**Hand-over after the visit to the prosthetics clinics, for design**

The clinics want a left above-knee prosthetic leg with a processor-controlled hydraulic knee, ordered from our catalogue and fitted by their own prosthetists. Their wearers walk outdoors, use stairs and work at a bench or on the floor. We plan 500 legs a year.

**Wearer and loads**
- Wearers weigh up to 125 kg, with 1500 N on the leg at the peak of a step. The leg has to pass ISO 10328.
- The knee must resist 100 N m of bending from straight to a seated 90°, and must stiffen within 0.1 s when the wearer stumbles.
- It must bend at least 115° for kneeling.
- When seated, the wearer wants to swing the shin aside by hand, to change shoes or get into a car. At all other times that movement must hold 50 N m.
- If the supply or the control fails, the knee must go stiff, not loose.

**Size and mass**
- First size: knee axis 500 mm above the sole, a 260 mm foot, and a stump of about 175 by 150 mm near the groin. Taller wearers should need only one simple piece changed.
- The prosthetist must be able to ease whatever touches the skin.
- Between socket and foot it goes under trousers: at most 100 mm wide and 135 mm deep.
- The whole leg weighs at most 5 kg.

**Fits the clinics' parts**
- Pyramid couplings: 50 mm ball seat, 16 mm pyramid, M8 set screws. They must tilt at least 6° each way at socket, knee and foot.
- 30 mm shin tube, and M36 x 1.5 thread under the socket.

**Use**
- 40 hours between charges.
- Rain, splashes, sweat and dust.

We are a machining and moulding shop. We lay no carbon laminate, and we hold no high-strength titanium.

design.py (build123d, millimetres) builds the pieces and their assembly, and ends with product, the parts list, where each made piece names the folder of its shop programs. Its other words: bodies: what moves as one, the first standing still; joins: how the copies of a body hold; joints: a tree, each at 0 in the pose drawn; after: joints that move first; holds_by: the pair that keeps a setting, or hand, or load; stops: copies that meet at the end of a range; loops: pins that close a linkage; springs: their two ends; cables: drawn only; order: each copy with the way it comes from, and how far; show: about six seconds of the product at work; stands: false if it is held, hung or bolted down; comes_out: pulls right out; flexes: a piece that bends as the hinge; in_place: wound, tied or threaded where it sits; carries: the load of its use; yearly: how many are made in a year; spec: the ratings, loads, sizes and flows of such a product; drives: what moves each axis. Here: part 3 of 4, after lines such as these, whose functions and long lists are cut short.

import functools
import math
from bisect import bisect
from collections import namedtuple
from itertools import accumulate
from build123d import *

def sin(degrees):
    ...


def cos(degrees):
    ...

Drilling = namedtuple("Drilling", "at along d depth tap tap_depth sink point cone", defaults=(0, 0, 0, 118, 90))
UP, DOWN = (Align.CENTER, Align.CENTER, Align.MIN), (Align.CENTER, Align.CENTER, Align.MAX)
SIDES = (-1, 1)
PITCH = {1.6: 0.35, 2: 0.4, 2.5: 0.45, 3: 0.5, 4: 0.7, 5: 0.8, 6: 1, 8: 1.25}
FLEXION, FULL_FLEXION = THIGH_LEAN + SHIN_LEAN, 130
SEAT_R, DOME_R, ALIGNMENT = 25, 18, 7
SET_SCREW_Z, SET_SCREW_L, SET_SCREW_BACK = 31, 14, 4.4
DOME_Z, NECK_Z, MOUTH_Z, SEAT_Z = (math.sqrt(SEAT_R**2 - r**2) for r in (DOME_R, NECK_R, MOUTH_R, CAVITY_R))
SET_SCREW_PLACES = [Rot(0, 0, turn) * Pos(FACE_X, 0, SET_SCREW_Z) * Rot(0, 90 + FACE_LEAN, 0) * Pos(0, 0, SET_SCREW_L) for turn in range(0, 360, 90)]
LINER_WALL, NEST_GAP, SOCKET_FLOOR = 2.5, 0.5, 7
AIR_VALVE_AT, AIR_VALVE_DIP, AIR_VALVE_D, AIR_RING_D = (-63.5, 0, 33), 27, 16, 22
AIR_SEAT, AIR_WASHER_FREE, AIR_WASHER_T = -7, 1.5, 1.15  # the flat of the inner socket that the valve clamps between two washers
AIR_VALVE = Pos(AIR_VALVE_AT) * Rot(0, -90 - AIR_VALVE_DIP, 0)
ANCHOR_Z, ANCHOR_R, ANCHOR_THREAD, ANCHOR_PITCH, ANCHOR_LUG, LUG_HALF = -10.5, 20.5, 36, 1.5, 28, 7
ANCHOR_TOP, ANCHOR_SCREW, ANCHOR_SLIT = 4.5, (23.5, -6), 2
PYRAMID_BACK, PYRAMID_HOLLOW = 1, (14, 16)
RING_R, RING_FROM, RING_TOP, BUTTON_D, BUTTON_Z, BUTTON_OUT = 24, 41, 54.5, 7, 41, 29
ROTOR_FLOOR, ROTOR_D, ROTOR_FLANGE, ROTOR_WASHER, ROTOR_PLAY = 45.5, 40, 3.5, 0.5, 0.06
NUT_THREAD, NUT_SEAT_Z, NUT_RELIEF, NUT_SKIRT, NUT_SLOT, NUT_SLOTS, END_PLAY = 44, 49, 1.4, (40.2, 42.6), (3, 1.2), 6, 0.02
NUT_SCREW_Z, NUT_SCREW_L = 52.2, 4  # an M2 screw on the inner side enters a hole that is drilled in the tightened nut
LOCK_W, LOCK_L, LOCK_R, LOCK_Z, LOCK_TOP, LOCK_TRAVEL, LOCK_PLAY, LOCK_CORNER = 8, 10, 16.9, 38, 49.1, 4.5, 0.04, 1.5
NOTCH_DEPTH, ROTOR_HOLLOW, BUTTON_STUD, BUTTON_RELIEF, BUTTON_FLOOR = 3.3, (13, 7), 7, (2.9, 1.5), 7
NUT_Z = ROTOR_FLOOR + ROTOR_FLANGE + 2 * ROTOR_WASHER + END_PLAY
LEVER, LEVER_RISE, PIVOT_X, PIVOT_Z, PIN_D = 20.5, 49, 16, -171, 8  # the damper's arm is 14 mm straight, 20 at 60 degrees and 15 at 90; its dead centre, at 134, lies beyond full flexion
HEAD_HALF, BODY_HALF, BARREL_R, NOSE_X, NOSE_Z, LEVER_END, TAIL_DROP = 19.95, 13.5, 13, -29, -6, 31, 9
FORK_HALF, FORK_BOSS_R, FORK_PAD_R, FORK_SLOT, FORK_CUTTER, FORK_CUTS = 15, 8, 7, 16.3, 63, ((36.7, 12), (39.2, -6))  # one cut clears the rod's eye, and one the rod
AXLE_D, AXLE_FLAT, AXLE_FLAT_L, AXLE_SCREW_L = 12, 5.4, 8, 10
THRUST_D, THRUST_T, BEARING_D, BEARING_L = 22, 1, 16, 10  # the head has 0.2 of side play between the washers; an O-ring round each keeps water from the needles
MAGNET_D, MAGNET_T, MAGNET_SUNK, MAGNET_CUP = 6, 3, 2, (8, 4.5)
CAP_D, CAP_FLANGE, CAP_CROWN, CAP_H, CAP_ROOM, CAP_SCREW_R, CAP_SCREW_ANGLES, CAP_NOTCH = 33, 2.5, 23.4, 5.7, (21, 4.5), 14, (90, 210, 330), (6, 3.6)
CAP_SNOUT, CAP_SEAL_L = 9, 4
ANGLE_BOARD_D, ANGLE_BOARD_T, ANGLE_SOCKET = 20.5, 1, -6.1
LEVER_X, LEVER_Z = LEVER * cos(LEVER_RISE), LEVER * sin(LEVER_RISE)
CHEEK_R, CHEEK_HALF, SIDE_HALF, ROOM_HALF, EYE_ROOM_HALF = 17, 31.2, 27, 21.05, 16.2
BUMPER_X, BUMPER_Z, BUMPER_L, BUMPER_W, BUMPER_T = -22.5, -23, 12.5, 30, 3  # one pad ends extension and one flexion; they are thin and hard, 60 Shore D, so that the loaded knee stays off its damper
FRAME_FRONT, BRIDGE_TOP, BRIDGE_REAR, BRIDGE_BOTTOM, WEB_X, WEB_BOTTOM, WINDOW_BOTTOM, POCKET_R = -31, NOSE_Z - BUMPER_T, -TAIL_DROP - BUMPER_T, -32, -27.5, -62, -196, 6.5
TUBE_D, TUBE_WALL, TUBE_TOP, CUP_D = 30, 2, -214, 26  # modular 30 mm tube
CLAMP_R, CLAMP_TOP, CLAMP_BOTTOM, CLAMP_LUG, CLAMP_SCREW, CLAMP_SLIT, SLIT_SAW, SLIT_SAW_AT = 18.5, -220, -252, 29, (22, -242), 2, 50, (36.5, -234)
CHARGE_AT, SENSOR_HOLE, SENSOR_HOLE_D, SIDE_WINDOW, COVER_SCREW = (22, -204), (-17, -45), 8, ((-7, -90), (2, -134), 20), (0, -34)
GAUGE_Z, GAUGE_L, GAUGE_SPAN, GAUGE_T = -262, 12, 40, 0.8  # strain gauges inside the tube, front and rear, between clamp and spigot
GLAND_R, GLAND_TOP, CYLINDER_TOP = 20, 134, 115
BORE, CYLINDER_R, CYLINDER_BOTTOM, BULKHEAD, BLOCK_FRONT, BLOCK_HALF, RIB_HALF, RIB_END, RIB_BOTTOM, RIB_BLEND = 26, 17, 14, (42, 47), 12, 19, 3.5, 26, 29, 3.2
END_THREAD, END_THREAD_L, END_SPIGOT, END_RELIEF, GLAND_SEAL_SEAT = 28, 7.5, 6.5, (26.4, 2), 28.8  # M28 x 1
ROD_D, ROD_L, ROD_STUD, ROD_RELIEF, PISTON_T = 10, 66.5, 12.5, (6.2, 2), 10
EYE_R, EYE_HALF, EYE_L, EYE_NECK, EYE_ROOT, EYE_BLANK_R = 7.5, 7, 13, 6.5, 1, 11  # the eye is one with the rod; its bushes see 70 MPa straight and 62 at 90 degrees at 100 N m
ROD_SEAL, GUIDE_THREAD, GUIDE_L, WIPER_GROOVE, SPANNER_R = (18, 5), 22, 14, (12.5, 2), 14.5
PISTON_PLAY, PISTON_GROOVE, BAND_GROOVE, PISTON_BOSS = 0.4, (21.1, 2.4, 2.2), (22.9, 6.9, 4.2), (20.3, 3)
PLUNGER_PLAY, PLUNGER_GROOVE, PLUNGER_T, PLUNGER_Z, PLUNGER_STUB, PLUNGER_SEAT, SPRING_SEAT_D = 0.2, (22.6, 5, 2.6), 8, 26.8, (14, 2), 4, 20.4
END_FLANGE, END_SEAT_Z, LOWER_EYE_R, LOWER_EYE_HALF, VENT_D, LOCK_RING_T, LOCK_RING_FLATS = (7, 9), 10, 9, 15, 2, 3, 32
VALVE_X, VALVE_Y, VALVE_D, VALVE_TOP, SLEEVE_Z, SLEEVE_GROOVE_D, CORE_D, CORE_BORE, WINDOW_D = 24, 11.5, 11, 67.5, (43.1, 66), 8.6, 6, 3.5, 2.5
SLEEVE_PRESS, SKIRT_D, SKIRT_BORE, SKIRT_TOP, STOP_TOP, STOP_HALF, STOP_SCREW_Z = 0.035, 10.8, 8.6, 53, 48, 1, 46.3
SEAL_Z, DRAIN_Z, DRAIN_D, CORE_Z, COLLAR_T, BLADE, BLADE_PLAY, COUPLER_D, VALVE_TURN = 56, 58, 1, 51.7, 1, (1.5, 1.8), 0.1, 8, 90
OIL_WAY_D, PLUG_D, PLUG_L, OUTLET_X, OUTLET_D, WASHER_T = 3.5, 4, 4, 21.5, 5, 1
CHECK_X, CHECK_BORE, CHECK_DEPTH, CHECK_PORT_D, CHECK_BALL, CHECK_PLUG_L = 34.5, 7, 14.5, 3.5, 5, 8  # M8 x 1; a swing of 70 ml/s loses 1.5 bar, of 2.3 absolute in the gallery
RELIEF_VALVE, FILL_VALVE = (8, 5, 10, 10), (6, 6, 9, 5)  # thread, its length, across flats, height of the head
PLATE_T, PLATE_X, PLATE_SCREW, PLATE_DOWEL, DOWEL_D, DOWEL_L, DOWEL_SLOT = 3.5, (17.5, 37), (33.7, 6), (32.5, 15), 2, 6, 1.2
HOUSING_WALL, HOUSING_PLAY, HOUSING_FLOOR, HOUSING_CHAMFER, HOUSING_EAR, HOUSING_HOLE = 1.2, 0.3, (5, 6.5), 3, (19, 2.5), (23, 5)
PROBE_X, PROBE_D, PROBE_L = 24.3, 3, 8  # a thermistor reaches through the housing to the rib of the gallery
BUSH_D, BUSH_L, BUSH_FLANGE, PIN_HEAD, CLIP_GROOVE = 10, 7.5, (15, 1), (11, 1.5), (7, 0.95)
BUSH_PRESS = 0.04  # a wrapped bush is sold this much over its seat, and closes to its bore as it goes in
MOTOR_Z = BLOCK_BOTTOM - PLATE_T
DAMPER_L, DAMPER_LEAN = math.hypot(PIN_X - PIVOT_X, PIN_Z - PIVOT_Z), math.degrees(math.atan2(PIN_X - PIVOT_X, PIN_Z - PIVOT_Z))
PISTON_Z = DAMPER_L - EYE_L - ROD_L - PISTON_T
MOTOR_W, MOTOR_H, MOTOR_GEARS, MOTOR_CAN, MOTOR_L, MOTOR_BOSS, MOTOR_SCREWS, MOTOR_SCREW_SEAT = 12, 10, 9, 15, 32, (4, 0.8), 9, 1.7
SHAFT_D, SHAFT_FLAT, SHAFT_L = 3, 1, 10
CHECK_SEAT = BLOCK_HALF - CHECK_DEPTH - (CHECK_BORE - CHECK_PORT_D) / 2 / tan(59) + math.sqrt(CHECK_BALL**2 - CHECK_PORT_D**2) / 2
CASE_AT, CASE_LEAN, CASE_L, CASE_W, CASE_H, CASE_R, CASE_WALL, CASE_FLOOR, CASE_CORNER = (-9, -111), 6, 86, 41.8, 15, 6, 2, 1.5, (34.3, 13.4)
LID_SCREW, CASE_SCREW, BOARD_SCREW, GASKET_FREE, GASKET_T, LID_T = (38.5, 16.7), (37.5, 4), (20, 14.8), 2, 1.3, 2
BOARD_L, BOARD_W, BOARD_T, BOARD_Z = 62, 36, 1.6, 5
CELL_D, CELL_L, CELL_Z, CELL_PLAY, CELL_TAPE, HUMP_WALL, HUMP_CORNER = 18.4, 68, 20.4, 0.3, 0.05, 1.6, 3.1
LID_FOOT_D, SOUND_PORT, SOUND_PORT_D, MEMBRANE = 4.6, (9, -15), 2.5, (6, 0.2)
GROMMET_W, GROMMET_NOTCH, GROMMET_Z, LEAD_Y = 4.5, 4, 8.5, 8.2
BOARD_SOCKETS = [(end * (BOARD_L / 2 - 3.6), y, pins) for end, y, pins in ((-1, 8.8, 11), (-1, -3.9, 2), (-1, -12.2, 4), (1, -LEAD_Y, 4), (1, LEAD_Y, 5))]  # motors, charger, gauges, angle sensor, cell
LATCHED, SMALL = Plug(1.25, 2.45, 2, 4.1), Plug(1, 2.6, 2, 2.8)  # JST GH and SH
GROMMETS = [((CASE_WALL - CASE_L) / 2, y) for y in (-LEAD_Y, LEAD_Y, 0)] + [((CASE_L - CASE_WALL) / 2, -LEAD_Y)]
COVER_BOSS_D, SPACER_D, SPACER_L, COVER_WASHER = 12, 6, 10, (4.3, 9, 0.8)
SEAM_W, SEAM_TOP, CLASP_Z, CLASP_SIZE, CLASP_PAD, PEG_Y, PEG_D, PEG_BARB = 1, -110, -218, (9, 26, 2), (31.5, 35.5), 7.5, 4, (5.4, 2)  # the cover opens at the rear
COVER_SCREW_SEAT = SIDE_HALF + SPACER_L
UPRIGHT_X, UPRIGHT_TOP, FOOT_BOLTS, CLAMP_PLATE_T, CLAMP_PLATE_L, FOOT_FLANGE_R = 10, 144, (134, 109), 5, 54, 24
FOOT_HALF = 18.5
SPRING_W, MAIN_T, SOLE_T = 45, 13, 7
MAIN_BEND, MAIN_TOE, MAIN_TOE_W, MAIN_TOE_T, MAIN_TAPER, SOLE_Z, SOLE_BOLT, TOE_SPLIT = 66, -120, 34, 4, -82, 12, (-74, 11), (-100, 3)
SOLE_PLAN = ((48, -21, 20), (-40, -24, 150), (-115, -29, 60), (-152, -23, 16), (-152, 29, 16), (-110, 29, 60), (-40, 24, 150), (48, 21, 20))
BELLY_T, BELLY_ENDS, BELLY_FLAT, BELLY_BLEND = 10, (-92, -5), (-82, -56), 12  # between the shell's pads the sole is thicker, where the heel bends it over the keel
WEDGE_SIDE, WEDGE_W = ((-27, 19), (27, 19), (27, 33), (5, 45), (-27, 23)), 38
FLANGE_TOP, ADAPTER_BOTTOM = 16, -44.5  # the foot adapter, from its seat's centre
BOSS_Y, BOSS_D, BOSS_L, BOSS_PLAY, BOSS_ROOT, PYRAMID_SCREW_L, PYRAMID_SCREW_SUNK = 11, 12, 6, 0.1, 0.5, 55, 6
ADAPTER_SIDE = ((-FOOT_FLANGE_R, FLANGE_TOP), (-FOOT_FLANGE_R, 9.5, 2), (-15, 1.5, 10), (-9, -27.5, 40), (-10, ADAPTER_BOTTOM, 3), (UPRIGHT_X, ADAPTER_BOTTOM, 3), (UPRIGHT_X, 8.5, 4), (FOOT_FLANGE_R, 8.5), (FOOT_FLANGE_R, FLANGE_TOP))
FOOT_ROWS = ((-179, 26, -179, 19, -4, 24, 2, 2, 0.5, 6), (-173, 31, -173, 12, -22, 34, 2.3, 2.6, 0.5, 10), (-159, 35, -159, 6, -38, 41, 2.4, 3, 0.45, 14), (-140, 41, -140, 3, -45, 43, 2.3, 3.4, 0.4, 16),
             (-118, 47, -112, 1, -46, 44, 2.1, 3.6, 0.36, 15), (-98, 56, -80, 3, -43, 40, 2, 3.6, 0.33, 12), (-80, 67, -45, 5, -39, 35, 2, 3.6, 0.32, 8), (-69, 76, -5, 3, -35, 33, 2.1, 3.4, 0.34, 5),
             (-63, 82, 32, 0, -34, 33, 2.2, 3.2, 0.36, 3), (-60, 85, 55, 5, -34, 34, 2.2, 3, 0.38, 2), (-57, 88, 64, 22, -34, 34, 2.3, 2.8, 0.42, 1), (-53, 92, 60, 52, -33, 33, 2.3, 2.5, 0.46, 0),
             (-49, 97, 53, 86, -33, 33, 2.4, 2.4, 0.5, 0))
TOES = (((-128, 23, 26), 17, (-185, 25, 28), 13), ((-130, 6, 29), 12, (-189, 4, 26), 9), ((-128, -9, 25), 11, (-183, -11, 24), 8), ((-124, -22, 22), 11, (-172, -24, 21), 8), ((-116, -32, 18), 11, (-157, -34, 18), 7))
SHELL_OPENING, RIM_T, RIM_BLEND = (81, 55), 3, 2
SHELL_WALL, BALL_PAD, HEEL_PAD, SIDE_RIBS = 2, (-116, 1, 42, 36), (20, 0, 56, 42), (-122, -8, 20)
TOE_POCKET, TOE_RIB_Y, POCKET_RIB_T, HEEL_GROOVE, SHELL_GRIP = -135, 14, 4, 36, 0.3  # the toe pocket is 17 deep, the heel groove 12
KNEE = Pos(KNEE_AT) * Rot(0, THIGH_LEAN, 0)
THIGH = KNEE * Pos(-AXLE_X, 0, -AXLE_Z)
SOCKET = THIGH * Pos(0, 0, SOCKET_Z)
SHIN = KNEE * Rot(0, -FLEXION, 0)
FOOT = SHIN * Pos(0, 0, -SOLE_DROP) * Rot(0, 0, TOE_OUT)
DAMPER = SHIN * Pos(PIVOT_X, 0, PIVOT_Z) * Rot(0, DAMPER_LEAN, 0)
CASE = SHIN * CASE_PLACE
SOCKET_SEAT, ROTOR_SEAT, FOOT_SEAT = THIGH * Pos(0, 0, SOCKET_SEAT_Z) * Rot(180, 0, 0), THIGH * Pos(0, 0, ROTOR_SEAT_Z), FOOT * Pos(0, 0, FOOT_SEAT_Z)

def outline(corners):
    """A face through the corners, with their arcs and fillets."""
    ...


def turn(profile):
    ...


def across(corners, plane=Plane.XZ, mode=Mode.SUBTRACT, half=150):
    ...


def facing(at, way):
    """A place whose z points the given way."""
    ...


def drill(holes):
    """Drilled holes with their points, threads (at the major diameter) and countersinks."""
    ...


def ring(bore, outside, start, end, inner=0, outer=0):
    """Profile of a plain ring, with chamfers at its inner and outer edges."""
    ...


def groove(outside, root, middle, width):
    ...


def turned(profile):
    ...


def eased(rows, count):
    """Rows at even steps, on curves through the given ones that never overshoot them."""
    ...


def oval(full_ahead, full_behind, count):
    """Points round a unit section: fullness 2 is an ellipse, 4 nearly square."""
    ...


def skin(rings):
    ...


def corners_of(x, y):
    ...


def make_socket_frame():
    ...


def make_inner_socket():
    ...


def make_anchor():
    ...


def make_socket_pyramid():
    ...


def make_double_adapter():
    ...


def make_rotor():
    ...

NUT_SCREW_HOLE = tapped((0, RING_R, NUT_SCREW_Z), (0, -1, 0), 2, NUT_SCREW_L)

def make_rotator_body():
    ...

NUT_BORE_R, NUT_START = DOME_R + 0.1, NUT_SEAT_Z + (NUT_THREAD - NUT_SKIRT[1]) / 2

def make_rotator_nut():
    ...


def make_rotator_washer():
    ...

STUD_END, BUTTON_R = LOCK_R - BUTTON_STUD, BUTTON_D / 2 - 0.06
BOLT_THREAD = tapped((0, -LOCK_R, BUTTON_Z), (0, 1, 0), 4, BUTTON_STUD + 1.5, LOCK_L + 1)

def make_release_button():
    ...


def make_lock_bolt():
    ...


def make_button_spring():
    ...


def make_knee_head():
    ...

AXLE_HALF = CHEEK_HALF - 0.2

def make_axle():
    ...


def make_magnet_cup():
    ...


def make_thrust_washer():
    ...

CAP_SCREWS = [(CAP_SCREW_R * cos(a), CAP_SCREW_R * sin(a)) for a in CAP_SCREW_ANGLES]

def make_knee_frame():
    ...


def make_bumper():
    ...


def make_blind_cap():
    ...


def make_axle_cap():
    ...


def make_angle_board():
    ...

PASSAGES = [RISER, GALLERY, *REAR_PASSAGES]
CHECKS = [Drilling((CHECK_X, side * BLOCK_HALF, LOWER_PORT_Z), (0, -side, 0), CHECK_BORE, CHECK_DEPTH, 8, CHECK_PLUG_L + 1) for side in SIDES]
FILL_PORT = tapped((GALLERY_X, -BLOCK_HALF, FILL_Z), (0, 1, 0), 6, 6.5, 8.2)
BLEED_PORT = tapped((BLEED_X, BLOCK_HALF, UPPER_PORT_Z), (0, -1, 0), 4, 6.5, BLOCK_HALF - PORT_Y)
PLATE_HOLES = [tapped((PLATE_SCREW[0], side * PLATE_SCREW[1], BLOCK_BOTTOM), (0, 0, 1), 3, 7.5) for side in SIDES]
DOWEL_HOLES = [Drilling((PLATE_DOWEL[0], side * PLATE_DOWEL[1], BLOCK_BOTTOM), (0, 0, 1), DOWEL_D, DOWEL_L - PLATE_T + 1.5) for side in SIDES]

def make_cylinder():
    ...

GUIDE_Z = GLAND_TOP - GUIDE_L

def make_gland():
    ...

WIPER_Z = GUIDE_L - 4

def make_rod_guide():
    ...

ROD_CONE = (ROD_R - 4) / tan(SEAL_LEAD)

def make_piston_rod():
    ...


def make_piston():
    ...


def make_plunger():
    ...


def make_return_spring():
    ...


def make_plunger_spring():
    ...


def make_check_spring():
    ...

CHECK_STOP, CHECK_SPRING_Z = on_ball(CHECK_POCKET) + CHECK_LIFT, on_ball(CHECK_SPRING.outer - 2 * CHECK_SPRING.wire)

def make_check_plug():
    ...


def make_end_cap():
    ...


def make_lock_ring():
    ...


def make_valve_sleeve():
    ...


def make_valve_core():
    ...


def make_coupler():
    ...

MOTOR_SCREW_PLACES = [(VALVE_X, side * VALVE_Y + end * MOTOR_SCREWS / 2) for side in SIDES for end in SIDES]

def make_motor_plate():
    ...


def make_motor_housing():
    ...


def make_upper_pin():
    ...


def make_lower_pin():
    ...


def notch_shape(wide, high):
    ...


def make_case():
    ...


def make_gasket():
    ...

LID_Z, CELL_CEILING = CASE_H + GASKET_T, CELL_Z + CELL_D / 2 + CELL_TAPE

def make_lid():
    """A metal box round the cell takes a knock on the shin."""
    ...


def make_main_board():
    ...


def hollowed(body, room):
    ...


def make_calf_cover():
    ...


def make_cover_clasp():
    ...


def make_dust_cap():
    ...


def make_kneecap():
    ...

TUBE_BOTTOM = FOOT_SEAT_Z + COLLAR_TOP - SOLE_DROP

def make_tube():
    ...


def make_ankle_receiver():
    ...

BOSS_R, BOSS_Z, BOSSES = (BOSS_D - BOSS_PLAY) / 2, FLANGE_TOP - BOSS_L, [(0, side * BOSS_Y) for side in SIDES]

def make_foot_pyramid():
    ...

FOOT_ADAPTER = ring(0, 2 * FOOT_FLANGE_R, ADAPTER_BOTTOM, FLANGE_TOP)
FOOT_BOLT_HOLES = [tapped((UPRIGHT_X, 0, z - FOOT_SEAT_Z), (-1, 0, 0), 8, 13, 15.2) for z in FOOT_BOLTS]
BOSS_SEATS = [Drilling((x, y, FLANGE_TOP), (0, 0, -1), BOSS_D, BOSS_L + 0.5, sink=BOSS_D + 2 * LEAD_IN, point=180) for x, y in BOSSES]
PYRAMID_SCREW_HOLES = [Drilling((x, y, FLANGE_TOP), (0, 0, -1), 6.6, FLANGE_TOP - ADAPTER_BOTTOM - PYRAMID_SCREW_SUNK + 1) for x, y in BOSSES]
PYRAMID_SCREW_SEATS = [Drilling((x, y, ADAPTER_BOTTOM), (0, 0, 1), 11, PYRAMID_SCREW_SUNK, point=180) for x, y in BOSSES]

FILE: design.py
def make_foot_adapter():
    with BuildPart() as adapter:
        turn(FOOT_ADAPTER)
        across(ADAPTER_SIDE, mode=Mode.INTERSECT, half=FOOT_HALF)
        drill(FOOT_BOLT_HOLES + BOSS_SEATS + PYRAMID_SCREW_HOLES + PYRAMID_SCREW_SEATS)
    return adapter.part


def clamp_plate_plan():
    with BuildSketch() as sketch:
        RectangleRounded(CLAMP_PLATE_L, SPRING_W, 5, align=(Align.MAX, Align.CENTER))
        with Locations(*[(z - UPRIGHT_TOP, 0) for z in FOOT_BOLTS]):
            Circle(4.5, mode=Mode.SUBTRACT)
    return sketch.sketch


def make_clamp_plate():
    with BuildPart() as plate:
        extrude(clamp_plate_plan(), amount=CLAMP_PLATE_T)
    return plate.part

MAIN_Z = SOLE_Z + SOLE_T
BELLY_Z, SOLE_ENDS = MAIN_Z - BELLY_T, (min(SOLE_PLAN)[0] - 1, max(SOLE_PLAN)[0] + 1)
SOLE_SIDE = ((SOLE_ENDS[0], MAIN_Z), (SOLE_ENDS[0], SOLE_Z), (BELLY_ENDS[0], SOLE_Z, BELLY_BLEND), *((x, BELLY_Z, BELLY_BLEND) for x in BELLY_FLAT), (BELLY_ENDS[1], SOLE_Z, BELLY_BLEND),
             (SOLE_ENDS[1], SOLE_Z), (SOLE_ENDS[1], MAIN_Z))
SOLE_BOLTS = [(SOLE_BOLT[0], side * SOLE_BOLT[1]) for side in SIDES]


def leaf_plan(corners):
    """A foot leaf seen from above, with its split toe."""
    with BuildSketch() as sketch:
        add(outline(corners))
        with Locations((TOE_SPLIT[0], 0)):
            SlotOverall(80, 2 * TOE_SPLIT[1], align=(Align.MAX, Align.CENTER), mode=Mode.SUBTRACT)
    return sketch.sketch


def main_plan(end):
    """The keel, which narrows from its bend to the toes."""
    half = ((end, SPRING_W / 2), (UPRIGHT_X - MAIN_BEND - MAIN_T / 2, SPRING_W / 2, 60), (MAIN_TOE, MAIN_TOE_W / 2, 9))
    return leaf_plan((*half, *((x, -y, *more) for x, y, *more in reversed(half))))


MAIN_SIDE = ((MAIN_TOE, MAIN_Z), (UPRIGHT_X + MAIN_T, MAIN_Z, MAIN_BEND + MAIN_T), (UPRIGHT_X + MAIN_T, UPRIGHT_TOP), (UPRIGHT_X, UPRIGHT_TOP), (UPRIGHT_X, MAIN_Z + MAIN_T, MAIN_BEND),
             (MAIN_TAPER, MAIN_Z + MAIN_T), (MAIN_TOE, MAIN_Z + MAIN_TOE_T))
MAIN_HOLES = [Drilling((x, y, MAIN_Z + MAIN_T), (0, 0, -1), 6.6, MAIN_T + 1) for x, y in SOLE_BOLTS] + [Drilling((UPRIGHT_X + MAIN_T, 0, z), (-1, 0, 0), 8.5, MAIN_T + 1) for z in FOOT_BOLTS]
SOLE_HOLES = [Drilling((x, y, BELLY_Z), (0, 0, 1), 6.6, BELLY_T + 1, sink=13.5) for x, y in SOLE_BOLTS]


def make_main_spring():
    with BuildPart() as spring:
        across(MAIN_SIDE, mode=Mode.ADD)
        extrude(main_plan(UPRIGHT_X + MAIN_T), amount=UPRIGHT_TOP, dir=(0, 0, 1), mode=Mode.INTERSECT)
        drill(MAIN_HOLES)
    return spring.part


def make_sole_spring():
    with BuildPart() as spring:
        extrude(Plane.XY.offset(BELLY_Z) * leaf_plan(SOLE_PLAN), amount=BELLY_T, dir=(0, 0, 1))
        across(SOLE_SIDE, mode=Mode.INTERSECT)
        drill(SOLE_HOLES)
    return spring.part


def make_heel_wedge():
    with BuildPart() as wedge:
        across(WEDGE_SIDE, mode=Mode.ADD, half=WEDGE_W / 2)
    return wedge.part


def last(wall=0):
    """The foot without its toes, or the room a wall's thickness inside it."""
    rings = []
    for row, before, after in eased(FOOT_ROWS, 36)[2 if wall else 0:]:
        outer, inner, full_up, full_down, widest, crest = row[4:]
        top, bottom = Vector(row[0], 0, row[1]), Vector(row[2], 0, row[3])
        rise = (top - bottom).normalized()
        run = [Vector(after[i] - before[i], 0, after[i + 1] - before[i + 1]).normalized() for i in (0, 2)]
        top, bottom = top - rise * (wall / rise.cross(run[0]).length), bottom + rise * (wall / rise.cross(run[1]).length)
        rings.append([bottom + (top - bottom) * (widest - u * (widest if u > 0 else 1 - widest)) + Vector(0, (outer + inner + v * (inner - outer - 2 * wall)) / 2 + crest * min(u, 0) ** 2, 0)
                      for u, v in oval(full_down, full_up, 28)])
    return skin(rings)


def toe(root, root_r, tip, tip_r):
    way = Vector(tip) - Vector(root)
    taper = math.degrees(math.asin((root_r - tip_r) / way.length))
    return Plane(root, z_dir=way, x_dir=way.cross(Vector(0, -1, 0))) * turned(((0, 0), (root_r / cos(taper), 0), (tip_r * cos(taper), way.length + tip_r * sin(taper)), (0, way.length + tip_r, 0, -tip_r)))


def shell_rim():
    front, rear = Vector(FOOT_ROWS[-1][0], 0, FOOT_ROWS[-1][1]), Vector(FOOT_ROWS[-1][2], 0, FOOT_ROWS[-1][3])
    return Plane((front + rear) / 2, x_dir=rear - front, z_dir=(rear - front).cross(Vector(0, 1, 0)))


@functools.cache
def shell_outside():
    with BuildPart() as foot:
        add(last())
        fillet(foot.faces().filter_by(GeomType.PLANE).sort_by(Axis.Z)[-1].edges(), RIM_BLEND)
        for sizes in TOES:
            add(toe(*sizes))
    return foot.part


def sole_beds():
    """Solid pads under ball and heel, ribs at both sides, a pocket of two notched ribs in the toes and a groove in the heel. The sole spring stretches them all."""
    top, wide = MAIN_Z - SHELL_GRIP, 2 * SPRING_W
    with BuildPart() as beds:
        with BuildSketch():
            for x, y, long, broad in (BALL_PAD, HEEL_PAD):
                with Locations((x, y)):
                    SlotOverall(long, broad)
        extrude(amount=SOLE_Z)
        with Locations(*[(x, 0) for x in SIDE_RIBS]):
            Box(SHELL_WALL, wide, top, align=UP)
        with Locations(*[(TOE_POCKET, side * TOE_RIB_Y) for side in SIDES]):
            Box(SPRING_W, POCKET_RIB_T, SPRING_W, align=(Align.MAX, Align.CENTER, Align.MIN))
        with Locations((HEEL_GROOVE, 0)):
            Box(SPRING_W, POCKET_RIB_T, top, align=(Align.MIN, Align.CENTER, Align.MIN))
        with Locations((HEEL_GROOVE, 0, top)):
            Box(SPRING_W, wide, POCKET_RIB_T, align=(Align.MIN, Align.CENTER, Align.MIN))
        extrude(Plane.XY.offset(SOLE_Z) * offset(outline(SOLE_PLAN), -SHELL_GRIP, mode=Mode.PRIVATE), amount=top - SOLE_Z, dir=(0, 0, 1), mode=Mode.SUBTRACT)
    return beds.part


@functools.cache
def shell_room():
    with BuildPart() as room:
        add(last(SHELL_WALL).split(shell_rim().offset(-RIM_T), Keep.BOTTOM))
        with BuildSketch(shell_rim().offset(-12)):
            SlotOverall(*SHELL_OPENING)
        extrude(amount=40)
        add(sole_beds(), mode=Mode.SUBTRACT)
    return room.part


def make_foot_shell():
    return hollowed(shell_outside(), shell_room())


# ---- Bought parts

HEADS = {"ISO4762": {1.6: (3, 1.6), 2.5: (4.5, 2.5), 3: (5.5, 3), 4: (7, 4), 5: (8.5, 5), 6: (10, 6), 8: (13, 8)}, "ISO7045": {2: (4, 1.6), 2.5: (5, 2.1)}, "ISO7380": {4: (7.6, 2.2)}}


def screw(standard, d, long):
    tip = min(0.12 * d, 0.6)
    shank = ((0, -long), (d / 2 - tip, -long), (d / 2, tip - long))
    if standard == "ISO4026":
        head, top, key = ((d / 2, 0),), 0, d / 2
    elif standard == "ISO10642":
        head, top, key = ((d / 2, -0.62 * d), (1.12 * d, 0)), 0, 0.65 * d
    else:
        across_head, top = HEADS[standard][d]
        head, key = ((d / 2, 0), (across_head / 2, 0), (across_head / 2, top, top * (0.1 if standard == "ISO4762" else 0.7))), d * (0.75 if standard == "ISO4762" else 0.6)
    with BuildPart() as piece:
        turn((*shank, *head, (0, top)))
        with BuildSketch(Plane.XY.offset(top)):
            RegularPolygon(key / 2, 6, major_radius=False)
        extrude(amount=-min(0.4 * d, 0.39 * long), mode=Mode.SUBTRACT)
    return piece.part


def insert(d, long):
    return turned(ring(d, d + 1, -long, 0))


def o_ring(bore, cord):
    with BuildPart() as piece:
        Torus((bore + cord) / 2, cord / 2)
    return piece.part


def lock_nut():
    with BuildPart() as nut:
        with BuildSketch():
            RegularPolygon(5, 6, major_radius=False)
        extrude(amount=5.2)
        Cylinder(4.5, 7, align=UP)
        Hole(3)
    return nut.part


def e_clip():
    with BuildPart() as clip:
        turn(ring(CLIP_GROOVE[0], 14, 0, 0.9))
        Box(10, 5.9, 2, align=(Align.MIN, Align.CENTER, Align.CENTER), mode=Mode.SUBTRACT)
    return clip.part


def bearing_cup():
    return turned(((AXLE_D / 2 + 0.3, 0), (BEARING_D / 2, 0, 0.4), (BEARING_D / 2, BEARING_L, 0.4), (AXLE_D / 2 + 0.3, BEARING_L), *reversed(groove(AXLE_D + 0.6, BEARING_D - 1, BEARING_L / 2, BEARING_L - 1))))


def bearing_needles():
    middle = AXLE_D / 2 + 0.75
    with BuildPart() as needles:
        turn(ring(2 * middle - 0.6, 2 * middle + 0.75, 0.6, BEARING_L - 0.6))
        with Locations((0, 0, BEARING_L / 2)), PolarLocations(middle, 22):
            Cylinder(0.74, BEARING_L - 2.2)
    return needles.part


def flanged_bush():
    r, bottom = (BUSH_D + BUSH_PRESS) / 2, BUSH_FLANGE[1] - BUSH_L
    return turned(((PIN_D / 2, bottom), (r - 0.2, bottom), (r, bottom + 0.6), (r, 0), (BUSH_FLANGE[0] / 2, 0), (BUSH_FLANGE[0] / 2, BUSH_FLANGE[1]), (PIN_D / 2, BUSH_FLANGE[1], 0.9)))


def rod_seal():
    r, w, h = ROD_D / 2, (ROD_SEAL[0] - ROD_D) / 2, ROD_SEAL[1]
    section = ((0.5, 0.55), (0.3, 1), (0.12, 1), (0, 0.82), (0.05, 0.4), (0.03, 0), (0.97, 0), (0.95, 0.4), (1, 0.82), (0.88, 1), (0.7, 1))
    return turned([(r + u * w, v * h) for u, v in section])


def piston_seal():
    root, middle, width = PISTON_GROOVE
    return turned(ring(root - 0.6, BORE, middle - width / 2 + 0.1, middle + width / 2 - 0.1, 0.5, 0.3))


def guide_band():
    root, middle, width = BAND_GROOVE
    with BuildPart() as band:
        turn(ring(root, BORE - 0.04, middle - width / 2 + 0.1, middle + width / 2 - 0.1))
        Box(BORE, 1.5, 2 * PISTON_T, align=(Align.MAX, Align.CENTER, Align.MIN), mode=Mode.SUBTRACT)
    return band.part


def expander():
    """As set: the ball has spread the sleeve into the wall of its seat."""
    return turned(((0, -PLUG_L), (PLUG_D / 2 - 0.2, -PLUG_L), (PLUG_D / 2 + 0.02, 0.3 - PLUG_L), (PLUG_D / 2 + 0.02, 0), (1.4, 0), (1.4, -1.2), (0, -0.4)))


def sealing_ring(bore, outside):
    return turned(ring(bore, outside, 0, WASHER_T))


def cartridge(thread, long, across_flats, high):
    """A screw-in valve, shut, with a port in each end."""
    with BuildPart() as valve:
        with BuildSketch():
            RegularPolygon(across_flats / 2, 6, major_radius=False)
        extrude(amount=high)
        turn(((0, -long), (thread / 2 - 0.6, -long), (thread / 2, 0.6 - long), (thread / 2, 0), (0, 0)))
        drill([Drilling((0, 0, high), (0, 0, -1), thread / 2, 2), Drilling((0, 0, -long), (0, 0, 1), thread / 2, 2)])
    return valve.part


def dowel():
    return turned(ring(0, DOWEL_D, 0, DOWEL_L, 0, 0.2))


def strain_gauge():
    r = TUBE_D / 2 - TUBE_WALL - 0.03
    with BuildPart() as gauge:
        revolve(Plane.XZ.rotated((0, 0, -GAUGE_SPAN / 2)) * outline(ring(2 * (r - GAUGE_T), 2 * r, -GAUGE_L / 2, GAUGE_L / 2)), Axis.Z, GAUGE_SPAN)
    return gauge.part


def gearmotor():
    end = -MOTOR_GEARS - MOTOR_CAN
    with BuildPart() as motor:
        Box(MOTOR_W, MOTOR_H, 1.5, align=DOWN)  # plates and posts of the gearbox
        with Locations((0, 0, 1 - MOTOR_GEARS), (0, 0, end - 2)):  # the lower one is the encoder's board
            Box(MOTOR_W, MOTOR_H, 1, align=DOWN)
        with Locations(*[(side * (MOTOR_W / 2 - 1.1), side * (1.1 - MOTOR_H / 2), -0.5) for side in SIDES]):
            Cylinder(1, MOTOR_GEARS - 1, align=DOWN)
        with Locations((-1.8, -1.8, 0.8 - MOTOR_GEARS)):
            Cylinder(2.9, 3.2, align=UP)
        Cylinder(MOTOR_BOSS[0] / 2 - 0.015, MOTOR_BOSS[1], align=UP)
        Cylinder(SHAFT_D / 2 + 0.03, 4, mode=Mode.SUBTRACT)
        with GridLocations(MOTOR_SCREWS, 1, 2, 1):
            Cylinder(0.8, 4, mode=Mode.SUBTRACT)
        with BuildSketch(Plane.XY.offset(-MOTOR_GEARS)):
            Circle(MOTOR_W / 2)
            Rectangle(MOTOR_W + 1, MOTOR_H, mode=Mode.INTERSECT)
        extrude(amount=-MOTOR_CAN)
        turn(((0, -MOTOR_L), (3.8, -MOTOR_L), (3.8, 3 - MOTOR_L), (0.5, 3 - MOTOR_L), (0.5, end - 2), (2.5, end - 2), (2.5, end), (0, end)))  # rear bearing and encoder magnet
    return motor.part


def gearmotor_shaft():
    with BuildPart() as shaft:
        turn(((0, -4.5), (3.2, -4.5), (3.2, -1.7), (SHAFT_D / 2, -1.7), (SHAFT_D / 2, SHAFT_L), (0, SHAFT_L)))
        with Locations((0, SHAFT_FLAT, 1)):
            Box(SHAFT_D, SHAFT_D, SHAFT_L, align=(Align.CENTER, Align.MIN, Align.MIN), mode=Mode.SUBTRACT)
    return shaft.part


def air_valve():
    seat, r = AIR_SEAT - LINER_WALL - AIR_WASHER_T, AIR_VALVE_D / 2
    return turned(((2, seat - 2), (AIR_RING_D / 2, seat - 2, 1), (AIR_RING_D / 2, seat), (r, seat), (r, 2.5), (4.5, 2.5), (4.5, 4, 0.8), (0, 4), (0, seat + 4), (2, seat + 4)))


def air_valve_ring():
    return turned(ring(AIR_VALVE_D, AIR_RING_D, AIR_SEAT + AIR_WASHER_T, 2.5, 0, 0.8))


def grommet(hole, wall, bore):
    end, lip = wall / 2 + 1, hole + 2
    return turned(((bore / 2, -end), (lip / 2, -end), *groove(lip, hole, 0, wall), (lip / 2, end), (bore / 2, end)))


def notch_grommet():
    """The lead runs along x, through its bore."""
    with BuildPart() as piece:
        extrude(Plane.YZ * notch_shape(GROMMET_W, CASE_H - GROMMET_Z), amount=CASE_WALL / 2, both=True)
        for side in SIDES:
            extrude(Plane.YZ.offset(side * CASE_WALL / 2) * notch_shape(GROMMET_W + 2, CASE_H - GROMMET_Z), amount=1, dir=(side, 0, 0))
        Cylinder(1.1, 3 * CASE_WALL, rotation=(0, 90, 0), mode=Mode.SUBTRACT)
    return piece.part


def lead_seal():
    """Squeezed between the axle cap's snout and the cheek."""
    with BuildPart() as piece:
        Box(CAP_SEAL_L, CAP_NOTCH[0] + 0.6, CAP_NOTCH[1] + 0.5)
        Cylinder(1.1, 2 * CAP_SEAL_L, rotation=(0, 90, 0), mode=Mode.SUBTRACT)
    return piece.part


def lead_plug(pins, kind=LATCHED):
    """A plug in its socket, from the socket's origin on the board; the lead leaves along x."""
    with BuildPart() as plug:
        with Locations((kind.mouth, 0, 0)):
            Box(kind.grip, kind.pitch * pins + 0.6, kind.high, align=(Align.MIN, Align.CENTER, Align.MIN))
        with Locations((kind.mouth, 0, kind.high / 2 + 0.06)):
            Box(1.2, kind.pitch * pins - 0.1, 1.3, align=(Align.MAX, Align.CENTER, Align.CENTER))
    return plug.part


def charging_socket():
    return turned(((0, -13), (3.25, -13), (3.25, -8), (4, -8), (4, 0), (5, 0), (5, 2, 0.5), (2.8, 2), (2.8, -7), (1, -7), (1, 0), (0, 0)))


if __name__ == "__main__":
    def outward(frame, x, y, z):
        """A place on a side face of a link, with z pointing away from the limb's middle."""
        return frame * facing((x, y, z), (0, y, 0))

    def mouth(hole):
        return DAMPER * facing(hole.at, -Vector(hole.along))

    valves = [DAMPER * Pos(VALVE_X, side * VALVE_Y, 0) for side in SIDES]
    motors = [valve * Pos(0, 0, MOTOR_Z) * Rot(0, 0, -90) for valve in valves]
    button = THIGH * facing((0, 0, BUTTON_Z), (0, -1, 0))
    axle = KNEE * Rot(90, 0, 0)
    piston, plunger, eye = (DAMPER * Pos(0, 0, z) for z in (PISTON_Z, PLUNGER_Z, DAMPER_L))
    pins = (KNEE * Pos(LEVER_X, -FORK_HALF, LEVER_Z) * Rot(-90, 0, 0), SHIN * Pos(PIVOT_X, -SIDE_HALF, PIVOT_Z) * Rot(-90, 0, 0))
    bearings = [outward(SHIN, 0, side * (ROOM_HALF + 0.1), 0) for side in SIDES]
    caps = [outward(SHIN, 0, side * CHEEK_HALF, 0) for side in SIDES]
    jack = SHIN * facing((CHARGE_AT[0], 0, CHARGE_AT[1]), (1, 0, 0))
    cover_seats = [outward(SHIN, COVER_SCREW[0], side * COVER_SCREW_SEAT, COVER_SCREW[1]) for side in SIDES]
    angle_board = SHIN * facing((0, -CHEEK_HALF - CAP_ROOM[1], 0), (0, 1, 0))
    sockets = [CASE * Pos(x, y, BOARD_Z + BOARD_T) * Rot(0, 0, 180 * (x < 0)) for x, y, _ in BOARD_SOCKETS] + [angle_board * Pos(ANGLE_SOCKET, 0, ANGLE_BOARD_T) * Rot(0, 0, 180)]
    set_screw, clamp_screw, cup, needles, bush, clip = screw("ISO4026", 8, SET_SCREW_L), screw("ISO4762", 5, 14), bearing_cup(), bearing_needles(), flanged_bush(), e_clip()

    def copies(places, piece):
        return [place * piece for place in places]

    assembly = Compound(children=[
        SOCKET * make_socket_frame(),  # Socket frame-1
        SOCKET * make_inner_socket(),  # Inner socket-1
        SOCKET * AIR_VALVE * air_valve(),  # Air valve-1
        *copies([SOCKET * AIR_VALVE * Pos(0, 0, z - AIR_WASHER_FREE / 2) for z in (AIR_SEAT - LINER_WALL - AIR_WASHER_T / 2, AIR_SEAT + AIR_WASHER_T / 2)], turned(ring(AIR_VALVE_D, AIR_RING_D, 0, AIR_WASHER_FREE))),  # Air valve washer
        SOCKET * AIR_VALVE * air_valve_ring(),  # Air valve ring-1
        SOCKET * make_anchor(),  # Anchor-1
        *copies([outward(SOCKET, ANCHOR_SCREW[0], LUG_HALF, ANCHOR_SCREW[1]), outward(SHIN, CLAMP_SCREW[0], LUG_HALF, CLAMP_SCREW[1])], clamp_screw),  # Clamp screw
        SOCKET_SEAT * make_socket_pyramid(),  # Socket pyramid-1
        ROTOR_SEAT * make_double_adapter(),  # Double adapter-1
        *copies([seat * place for seat in (SOCKET_SEAT, ROTOR_SEAT, THIGH, FOOT_SEAT) for place in SET_SCREW_PLACES], set_screw),  # Set screw
        ROTOR_SEAT * make_rotor(),  # Rotor-1
        THIGH * make_rotator_body(),  # Rotator body-1
        THIGH * make_rotator_nut(),  # Rotator nut-1
        outward(THIGH, *NUT_SCREW_HOLE.at) * screw("ISO4026", 2, NUT_SCREW_L),  # Nut screw-1
        *copies([THIGH * Pos(0, 0, z) for z in (ROTOR_FLOOR, NUT_Z - END_PLAY - ROTOR_WASHER)], make_rotator_washer()),  # Rotator washer
        button * make_release_button(),  # Release button-1
        button * Pos(0, 0, -BUTTON_FLOOR) * make_button_spring(),  # Button spring-1
        THIGH * make_lock_bolt(),  # Lock bolt-1
        THIGH * make_knee_head(),  # Knee head-1
        axle * make_axle(),  # Axle-1
        KNEE * facing((-AXLE_FLAT - AXLE_SCREW_L, 0, 0), (-1, 0, 0)) * screw("ISO4026", 6, AXLE_SCREW_L),  # Axle screw-1
        axle * Pos(0, 0, AXLE_HALF) * make_magnet_cup(),  # Magnet cup-1
        axle * Pos(0, 0, AXLE_HALF - MAGNET_SUNK) * turned(ring(0, MAGNET_D, 0, MAGNET_T, 0, 0.15)),  # Magnet-1
        SHIN * make_knee_frame(),  # Knee frame-1
        *copies(bearings, cup),  # Bearing cup
        *copies(bearings, needles),  # Bearing needles
        *copies([outward(SHIN, 0, side * (ROOM_HALF - THRUST_T), 0) for side in SIDES], make_thrust_washer()),  # Thrust washer
        *copies([outward(SHIN, 0, side * (ROOM_HALF + HEAD_HALF) / 2, 0) for side in SIDES], o_ring(THRUST_D, 1.3)),  # Axle seal
        *copies([SHIN * Pos(BUMPER_X, 0, BRIDGE_TOP), SHIN * Pos(BRIDGE_REAR, 0, BUMPER_Z) * Rot(0, 90, 0)], make_bumper()),  # Bumper
        caps[0] * make_axle_cap(),  # Axle cap-1
        caps[0] * Pos((CAP_SEAL_L - CAP_D) / 2, 0, CAP_NOTCH[1] / 2) * lead_seal(),  # Lead seal-1
        caps[1] * make_blind_cap(),  # Blind cap-1
        *copies([outward(SHIN, x, side * (CHEEK_HALF + CAP_FLANGE), z) for side in SIDES for x, z in CAP_SCREWS], screw("ISO4762", 2.5, 8)),  # Cap screw
        angle_board * make_angle_board(),  # Angle board-1
        outward(SHIN, SENSOR_HOLE[0], -(SIDE_HALF + ROOM_HALF) / 2, SENSOR_HOLE[1]) * grommet(SENSOR_HOLE_D, 6, 6),  # Frame grommet-1
        jack * charging_socket(),  # Charging socket-1
        jack * Rot(0, 0, -90) * make_dust_cap(),  # Dust cap-1
        DAMPER * make_cylinder(),  # Cylinder-1
        DAMPER * make_gland(),  # Gland-1
        DAMPER * Pos(0, 0, CYLINDER_TOP - END_RELIEF[1] / 2) * o_ring(26, 1.5),  # Gland seal-1
        DAMPER * Pos(0, 0, GUIDE_Z) * make_rod_guide(),  # Rod guide-1
        DAMPER * Pos(0, 0, GUIDE_Z) * Rot(180, 0, 0) * rod_seal(),  # Rod seal-1
        DAMPER * Pos(0, 0, GUIDE_Z + WIPER_Z) * o_ring(10, 1.5),  # Wiper-1
        piston * make_piston(),  # Piston-1
        piston * Pos(0, 0, PISTON_T) * make_piston_rod(),  # Piston rod-1
        plunger * make_plunger(),  # Plunger-1
        piston * piston_seal(),  # Piston seal-1
        piston * guide_band(),  # Guide band-1
        plunger * Pos(0, 0, PLUNGER_GROOVE[1]) * o_ring(22, 2),  # Plunger seal-1
        DAMPER * Pos(0, 0, BULKHEAD[1]) * make_return_spring(),  # Return spring-1
        DAMPER * Pos(0, 0, END_SEAT_Z) * make_plunger_spring(),  # Plunger spring-1
        DAMPER * make_end_cap(),  # End cap-1
        DAMPER * Pos(0, 0, CYLINDER_BOTTOM - LOCK_RING_T) * make_lock_ring(),  # Lock ring-1
        *copies([outward(frame, 0, side * half, 0) for frame, half in ((eye, EYE_HALF), (DAMPER, LOWER_EYE_HALF)) for side in SIDES], bush),  # Eye bush
        pins[0] * make_upper_pin(),  # Upper pin-1
        pins[1] * make_lower_pin(),  # Lower pin-1
        *copies([pin * Pos(0, 0, 2 * half + 0.12) * Rot(0, 0, 180) for pin, half in zip(pins, (FORK_HALF, SIDE_HALF))], clip),  # Pin clip
        *copies(map(mouth, PASSAGES), expander()),  # Oil plug
        DAMPER * Pos(0, 0, BULKHEAD[1]) * cartridge(*RELIEF_VALVE),  # Relief valve-1
        mouth(FILL_PORT) * Pos(0, 0, WASHER_T) * cartridge(*FILL_VALVE),  # Fill valve-1
        mouth(FILL_PORT) * sealing_ring(6.7, 11),  # Fill seal-1
        mouth(BLEED_PORT) * Pos(0, 0, WASHER_T) * screw("ISO4762", 4, 6),  # Bleed screw-1
        mouth(BLEED_PORT) * sealing_ring(4.5, 7),  # Bleed seal-1
        *copies([mouth(check) * Pos(0, 0, WASHER_T) for check in CHECKS], make_check_plug()),  # Check plug
        *copies(map(mouth, CHECKS), sealing_ring(8.7, 14)),  # Check seal
        *copies([mouth(check) * Pos(0, 0, CHECK_SEAT - BLOCK_HALF) for check in CHECKS], Sphere(CHECK_BALL / 2)),  # Check ball
        *copies([mouth(check) * Pos(0, 0, WASHER_T + CHECK_SPRING_Z) for check in CHECKS], make_check_spring()),  # Check spring
        *copies(valves, make_valve_sleeve()),  # Valve sleeve
        *copies([valve * Pos(0, 0, SEAL_Z) for valve in valves], o_ring(8.5, 1.5)),  # Sleeve seal
        *copies(valves, make_valve_core()),  # Valve core
        *copies([valve * Pos(0, 0, SEAL_Z) for valve in valves], o_ring(4.2, 1)),  # Core seal
        *copies(valves, make_coupler()),  # Coupler
        *copies([valve * facing((SHAFT_FLAT + 4, 0, STOP_SCREW_Z), (1, 0, 0)) for valve in valves], screw("ISO4026", 2, 4)),  # Stop screw
        DAMPER * Pos(PROBE_X, 0, RIB_BOTTOM) * turned(ring(0, PROBE_D, -PROBE_L, 0, 0, 0.2)),  # Oil thermistor-1
        DAMPER * make_motor_plate(),  # Motor plate-1
        *copies([DAMPER * Pos(*hole.at[:2], MOTOR_Z) for hole in DOWEL_HOLES], dowel()),  # Plate dowel
        DAMPER * make_motor_housing(),  # Motor housing-1
        DAMPER * Pos(HOUSING_HOLE[0], 0, sum(HOUSING_FLOOR) / 2) * grommet(HOUSING_HOLE[1], HOUSING_FLOOR[1] - HOUSING_FLOOR[0], 3),  # Housing grommet-1
        *copies([DAMPER * Pos(*hole.at[:2], MOTOR_Z - HOUSING_EAR[1]) * Rot(180, 0, 0) for hole in PLATE_HOLES], screw("ISO4762", 3, 12)),  # Plate screw
        *copies(motors, gearmotor()),  # Valve motor
        *copies(motors, gearmotor_shaft()),  # Valve motor shaft
        *copies([DAMPER * Pos(x, y, MOTOR_Z + MOTOR_SCREW_SEAT) for x, y in MOTOR_SCREW_PLACES], screw("ISO4762", 1.6, 3)),  # Motor screw
        CASE * make_case(),  # Electronics case-1

        CASE * Pos(0, 0, CASE_H + (GASKET_T - GASKET_FREE) / 2) * make_gasket(),  # Gasket-1
        CASE * make_lid(),  # Lid-1
        CASE * Pos(*SOUND_PORT, LID_Z) * turned(ring(0, MEMBRANE[0], -MEMBRANE[1], 0)),  # Vent membrane-1
        CASE * Pos(0, 0, BOARD_Z) * make_main_board(),  # Main board-1
        sockets[0] * lead_plug(11),  # Motor plug-1
        sockets[1] * lead_plug(2),  # Charger plug-1
        *copies(sockets[2:4], lead_plug(4)),  # Sensor plug
        sockets[4] * lead_plug(5),  # Battery plug-1
        sockets[5] * lead_plug(4, SMALL),  # Angle plug-1
        CASE * facing((-CELL_L / 2, 0, CELL_Z), (1, 0, 0)) * turned(ring(0, CELL_D, 0, CELL_L, 0, 0.5)),  # Battery-1
        *copies([CASE * Pos(x, y, GROMMET_Z) for x, y in GROMMETS], notch_grommet()),  # Grommet
        *copies([CASE * Pos(x, y, BOARD_Z) for x, y in corners_of(*BOARD_SCREW)], insert(2, 3)),  # Board insert
        *copies([CASE * Pos(x, y, BOARD_Z + BOARD_T) for x, y in corners_of(*BOARD_SCREW)], screw("ISO7045", 2, 4)),  # Board screw
        *copies([CASE * Pos(x, y, CASE_H) for x, y in corners_of(*LID_SCREW)], insert(2.5, 4)),  # Lid insert
        *copies([CASE * Pos(x, y, LID_Z + LID_T) for x, y in corners_of(*LID_SCREW)], screw("ISO7045", 2.5, 8)),  # Lid screw
        *copies([outward(CASE, x, y, CASE_SCREW[1]) for x, y in corners_of(CASE_SCREW[0], CASE_W / 2)], insert(3, 4)),  # Case insert
        *copies([outward(CASE, x, y, CASE_SCREW[1]) for x, y in corners_of(CASE_SCREW[0], SIDE_HALF)], screw("ISO10642", 3, 10)),  # Case screw
        SHIN * make_calf_cover(),  # Calf cover-1
        SHIN * make_kneecap(),  # Kneecap-1
        SHIN * facing((CLASP_PAD[1], 0, CLASP_Z), (1, 0, 0)) * make_cover_clasp(),  # Cover clasp-1
        *copies(cover_seats, turned(ring(4.2, SPACER_D, -SPACER_L, 0))),  # Cover spacer
        *copies(cover_seats, turned(ring(*COVER_WASHER[:2], 0, COVER_WASHER[2]))),  # Cover washer
        *copies([seat * Pos(0, 0, COVER_WASHER[2]) for seat in cover_seats], screw("ISO7380", 4, 16)),  # Cover screw
        SHIN * Pos(0, 0, TUBE_BOTTOM) * make_tube(),  # Tube-1
        *copies([SHIN * Pos(0, 0, GAUGE_Z) * Rot(0, 0, angle) for angle in (180, 0)], strain_gauge()),  # Strain gauge
        FOOT_SEAT * make_ankle_receiver(),  # Ankle receiver-1
        FOOT_SEAT * make_foot_adapter(),  # Foot adapter-1
        FOOT_SEAT * make_foot_pyramid(),  # Foot pyramid-1
        *copies([FOOT_SEAT * Pos(x, y, ADAPTER_BOTTOM + PYRAMID_SCREW_SUNK) * Rot(180, 0, 0) for x, y in BOSSES], screw("ISO4762", 6, PYRAMID_SCREW_L)),  # Pyramid screw
        FOOT * facing((UPRIGHT_X + MAIN_T, 0, UPRIGHT_TOP), (1, 0, 0)) * make_clamp_plate(),  # Clamp plate-1
        *copies([FOOT * facing((UPRIGHT_X + MAIN_T + CLAMP_PLATE_T, 0, z), (1, 0, 0)) for z in FOOT_BOLTS], screw("ISO4762", 8, 30)),  # Foot bolt
        FOOT * make_main_spring(),  # Main spring-1
        FOOT * make_sole_spring(),  # Sole spring-1
        *copies([FOOT * Pos(x, y, BELLY_Z) * Rot(180, 0, 0) for x, y in SOLE_BOLTS], screw("ISO10642", 6, 35)),  # Sole bolt
        *copies([FOOT * Pos(x, y, MAIN_Z + MAIN_T) for x, y in SOLE_BOLTS], turned(ring(6.4, 12, 0, 1.6))),  # Sole washer
        *copies([FOOT * Pos(x, y, MAIN_Z + MAIN_T + 1.6) for x, y in SOLE_BOLTS], lock_nut()),  # Sole nut
        FOOT * make_heel_wedge(),  # Heel wedge-1
        FOOT * make_foot_shell(),  # Foot shell-1
    ])


# ---- Product


def at(frame, x=0, y=0, z=0):
    return [round(v, 3) for v in (frame * Pos(x, y, z)).position]


def way(frame, x=0, y=0, z=0):
    return [round(v, 5) for v in Plane(frame).from_local_coords(Vector(x, y, z).normalized()) - frame.position]


def each(name, last, first=1):
    return [f"{name}-{k}" for k in range(first, last + 1)]


def made(name, material, finish, **more):
    return name, {"folder": name.lower().replace(" ", "_"), "material": material, "finish": finish, **more}


def bought(name, what, **more):
    return name, {"bought": what, **more}


def thread(male, d, pitch, start, end, x=0):
    return {"male": male, "d": d, "pitch": pitch, "from": [x, 0, start], "to": [x, 0, end]}


def put(copies, frame=None, x=0, y=0, z=0):
    """A step of assembly: the copies come from the given way in a link's frame, over that distance."""
    step = {"put": copies if isinstance(copies, list) else [copies]}
    return {**step, "from": way(frame, x, y, z), "travel": round(math.hypot(x, y, z))} if frame else step


def from_both_sides(name, frame, travel, last=2, first=1):
    names = each(name, last, first)
    return [put(half, frame, y=side * travel) for side, half in zip(SIDES, (names[:len(names) // 2], names[len(names) // 2:]))]


def group(name, *steps):
    return {"group": name, "steps": list(steps)}


def lead(d, *points):
    return {"d": d, "finish": "black rubber", "through": [[body, at(frame, *point), way(frame, *heading)] for body, frame, point, heading in points]}


TEMPERED, TITANIUM, HARD_ALLOY, ALLOY, BRASS, BRONZE, PRINTED, WIRE = "stainless steel 420", "titanium grade 2", "aluminium 7075-T6", "aluminium 6061-T6", "brass C360", "phosphor bronze", "PA12", "spring steel"
BRIGHT, BLACK, LACQUER, PROTECTOR = "stainless steel", "#1e1d1f metal", "#1e1d1f paint", "#333234 plastic"
POLISHED = "chrome"  # polished, not plated
NEEDLE_BEARING, GEARMOTOR = "needle roller bearing with drawn cup, 12 bore, 16 outside, 10 wide", "micro metal gear motor N20, 3 V 0.6 A, 150:1, 200 rpm, with Hall encoder"

# Rows: name, bodies above and below, seat, the body that carries the set screws, the pyramid that they grip
ALIGNMENTS = (("socket alignment", "socket", "adapter", SOCKET_SEAT, "adapter", "Socket pyramid-1"), ("adapter alignment", "adapter", "rotor", ROTOR_SEAT, "adapter", "Rotor-1"),
              ("knee alignment", "rotator", "head", THIGH, "rotator", "Knee head-1"), ("foot alignment", "shin", "foot", FOOT_SEAT, "shin", "Foot pyramid-1"))
SET_SCREWS = [(4 * n + k + 1, row[3] * place, row[4]) for n, row in enumerate(ALIGNMENTS) for k, place in enumerate(SET_SCREW_PLACES)]
BACKED_OUT = SET_SCREW_BACK / PITCH[8] * 360


def alignment(n):
    name, upper, lower, seat, _, pyramid = ALIGNMENTS[n]
    return {"name": name, "type": "ball", "on": upper, "moves": lower, "at": at(seat), "axis": way(seat, z=1), "range": {"tilt": [-ALIGNMENT, ALIGNMENT], "lean": [-ALIGNMENT, ALIGNMENT], "turn": [0, 0]},
            "after": {f"set screw {4 * n + k}": BACKED_OUT for k in range(1, 5)}, "holds_by": [f"Set screw-{4 * n + 1}", pyramid]}


def tighten(n):
    return [put(f"Set screw-{k}", place, z=20) for k, place, _ in SET_SCREWS[4 * n:4 * n + 4]]


def stroke(flexion):
    return math.hypot(LEVER * cos(LEVER_RISE - flexion) - PIVOT_X, LEVER * sin(LEVER_RISE - flexion) - PIVOT_Z) - DAMPER_L


def stride(flexion, seconds, **joints):
    """A move of the show. The oil that the rod displaces moves the plunger."""
    return {"move": {"knee": flexion - FLEXION, "plunger": round(stroke(flexion) * (ROD_D / BORE) ** 2, 1), **{name.replace("_", " "): value for name, value in joints.items()}}, "seconds": seconds}


def into_case(grommet, socket):
    """The last points of a lead: up to its grommet, through it, and on to its plug."""
    (x, y), (board_x, plug_y, _) = GROMMETS[grommet], BOARD_SOCKETS[socket]
    out = math.copysign(1, x)
    return [("shin", CASE, (u, v, GROMMET_Z), (-out, 0, 0)) for u, v in ((x + 10 * out, y), (x, y), (board_x + out * (LATCHED.mouth + LATCHED.grip), plug_y))]


# A valve is open at 0; from 50 degrees on only its slits pass oil. 100 N m make 138 bar with the knee straight, and the relief valve opens at the peak
VALVES, STANCE, PEAK_BAR = ((1, "flexion"), (2, "extension")), 65, 160
STROKE = [round(stroke(FULL_FLEXION) - 0.1, 1), round(stroke(0) + 1, 1)]  # the bumper's give is part of it
MOTOR_BOARD_Z = MOTOR_Z - MOTOR_GEARS - MOTOR_CAN - 2.5

product = {
    "name": "Above-knee prosthetic leg with a processor-controlled hydraulic knee",
    "yearly": 500,
    "stands": False,  # worn on the thigh
    "pieces": dict([
        # Sockets come in a range of sizes. The soft inner socket is draped over a model of the stump, and the prosthetist warms and eases it to the wearer.
        made("Socket frame", "nylon PPA-GF35", "#302a28 plastic"),
        made("Inner socket", "LDPE", "#e4e0dc plastic"),
        bought("Air valve", "one-way check valve that lets the air out of a suction socket, M16 x 1", material="acetal (POM)", finish="light grey plastic", grams=4, threads=[thread(True, AIR_VALVE_D, 1, AIR_SEAT - 2, 2.5)]),
        bought("Air valve washer", "flat rubber sealing washer 16 x 22 x 1.5", material="rubber NBR", finish="black rubber", grams=0.3),
        bought("Air valve ring", "ring nut M16 x 1 for socket valves", material="acetal (POM)", finish="dark grey plastic", grams=1, threads=[thread(False, AIR_VALVE_D, 1, AIR_SEAT + AIR_WASHER_T, 2.5)]),
        made("Anchor", TEMPERED, "#353231 metal", threads=[thread(False, ANCHOR_THREAD, ANCHOR_PITCH, ANCHOR_Z, ANCHOR_TOP)]),
        bought("Clamp screw", "ISO4762 M5x14"),
        made("Socket pyramid", TEMPERED, BRIGHT, threads=[thread(True, ANCHOR_THREAD, ANCHOR_PITCH, PYRAMID_BACK, DOME_Z)]),
        made("Double adapter", TEMPERED, POLISHED),
        bought("Set screw", f"ISO4026 M8x{SET_SCREW_L}", finish="zinc steel"),
        made("Rotor", TEMPERED, POLISHED),
        made("Rotator body", HARD_ALLOY, "#d9d2c4 metal", threads=[thread(False, NUT_THREAD, 1, NUT_SEAT_Z + NUT_RELIEF, RING_TOP)]),
        made("Rotator nut", TITANIUM, "titanium", threads=[thread(True, NUT_THREAD, 1, NUT_START, RING_TOP)]),
        bought("Nut screw", f"ISO4026 M2x{NUT_SCREW_L}"),
        made("Rotator washer", BRONZE, "bronze"),
        made("Release button", ALLOY, BLACK, threads=[thread(True, 4, PITCH[4], STUD_END, LOCK_R - BUTTON_RELIEF[1])]),
        made("Button spring", WIRE, "steel"),
        made("Lock bolt", TEMPERED, BRIGHT, threads=[{"male": False, "d": 4, "pitch": PITCH[4], "from": BOLT_THREAD.at, "to": [0, BOLT_THREAD.tap_depth - LOCK_R, BUTTON_Z]}]),
        made("Knee head", TEMPERED, BRIGHT),
        made("Axle", "bearing steel 100Cr6", "steel"),
        bought("Axle screw", f"ISO4026 M6x{AXLE_SCREW_L}"),
        made("Magnet cup", BRASS, "brass"),
        bought("Magnet", "MAGNET 6x3"),  # this size, but magnetised across its diameter
        made("Knee frame", HARD_ALLOY, BLACK),
        bought("Bearing cup", NEEDLE_BEARING, material="steel", finish="steel", grams=2.5),
        bought("Bearing needles", NEEDLE_BEARING, material="steel", finish="steel", grams=2.1),
        made("Thrust washer", "acetal (POM)", "white plastic"),
        bought("Axle seal", f"ORING {THRUST_D}x1.3", material="rubber NBR"),
        made("Bumper", "TPU", "black rubber"),
        made("Axle cap", PRINTED, PROTECTOR),
        bought("Lead seal", "slit sealing block for a 2.5 lead, 4 x 6.6 x 4.1", material="rubber EPDM", finish="black rubber", grams=0.1),
        made("Blind cap", PRINTED, PROTECTOR),
        bought("Cap screw", "ISO4762 M2.5x8"),
        made("Angle board", "FR4", "green"),
        bought("Frame grommet", "cable grommet for an 8 hole in a 6 mm wall, bore 6", material="rubber EPDM", finish="black rubber", grams=0.3),
        bought("Charging socket", "JACK 5.5x2.1"),
        made("Dust cap", "silicone", "black rubber"),
        made("Cylinder", HARD_ALLOY, "#6b655d metal", threads=[thread(False, END_THREAD, 1, CYLINDER_TOP - END_RELIEF[1], CYLINDER_TOP - END_THREAD_L), thread(False, END_THREAD, 1, CYLINDER_BOTTOM, CYLINDER_BOTTOM + END_THREAD_L)]),
        made("Gland", HARD_ALLOY, "#8f7f48 metal", threads=[thread(True, END_THREAD, 1, CYLINDER_TOP - END_SPIGOT, CYLINDER_TOP - END_RELIEF[1]), thread(False, GUIDE_THREAD, 1, GUIDE_Z + 2, GLAND_TOP)]),
        bought("Gland seal", "ORING 26x1.5", material="rubber NBR"),
        made("Rod guide", BRONZE, "bronze", threads=[thread(True, GUIDE_THREAD, 1, 0, GUIDE_L)]),
        bought("Rod seal", "hydraulic rod seal 10 x 18 x 5, polyurethane u-cup, 400 bar", material="polyurethane 93 shore a", finish="blue rubber", grams=0.8),
        bought("Wiper", "ORING 10x1.5", material="rubber NBR"),
        made("Piston", HARD_ALLOY, "aluminium", threads=[thread(False, 8, PITCH[8], -PISTON_BOSS[1], PISTON_T - ROD_CONE)]),
        made("Piston rod", TEMPERED, POLISHED, threads=[thread(True, 8, PITCH[8], -ROD_STUD, -ROD_CONE - ROD_RELIEF[1])]),
        bought("Piston seal", "double-acting piston seal 26 x 21.1 x 2.2, polyurethane, 400 bar", material="polyurethane rubber 93 shore a", finish="blue rubber", grams=0.4),
        bought("Guide band", "split piston guide ring 26 x 22.9 x 4, bronze-filled PTFE", material="PTFE", finish="brown plastic", grams=1.4, flexible=True),
        made("Plunger", "acetal (POM)", "white plastic"),
        bought("Plunger seal", "ORING 22x2", material="rubber NBR"),
        made("Return spring", WIRE, "steel"),
        made("Plunger spring", WIRE, "steel"),
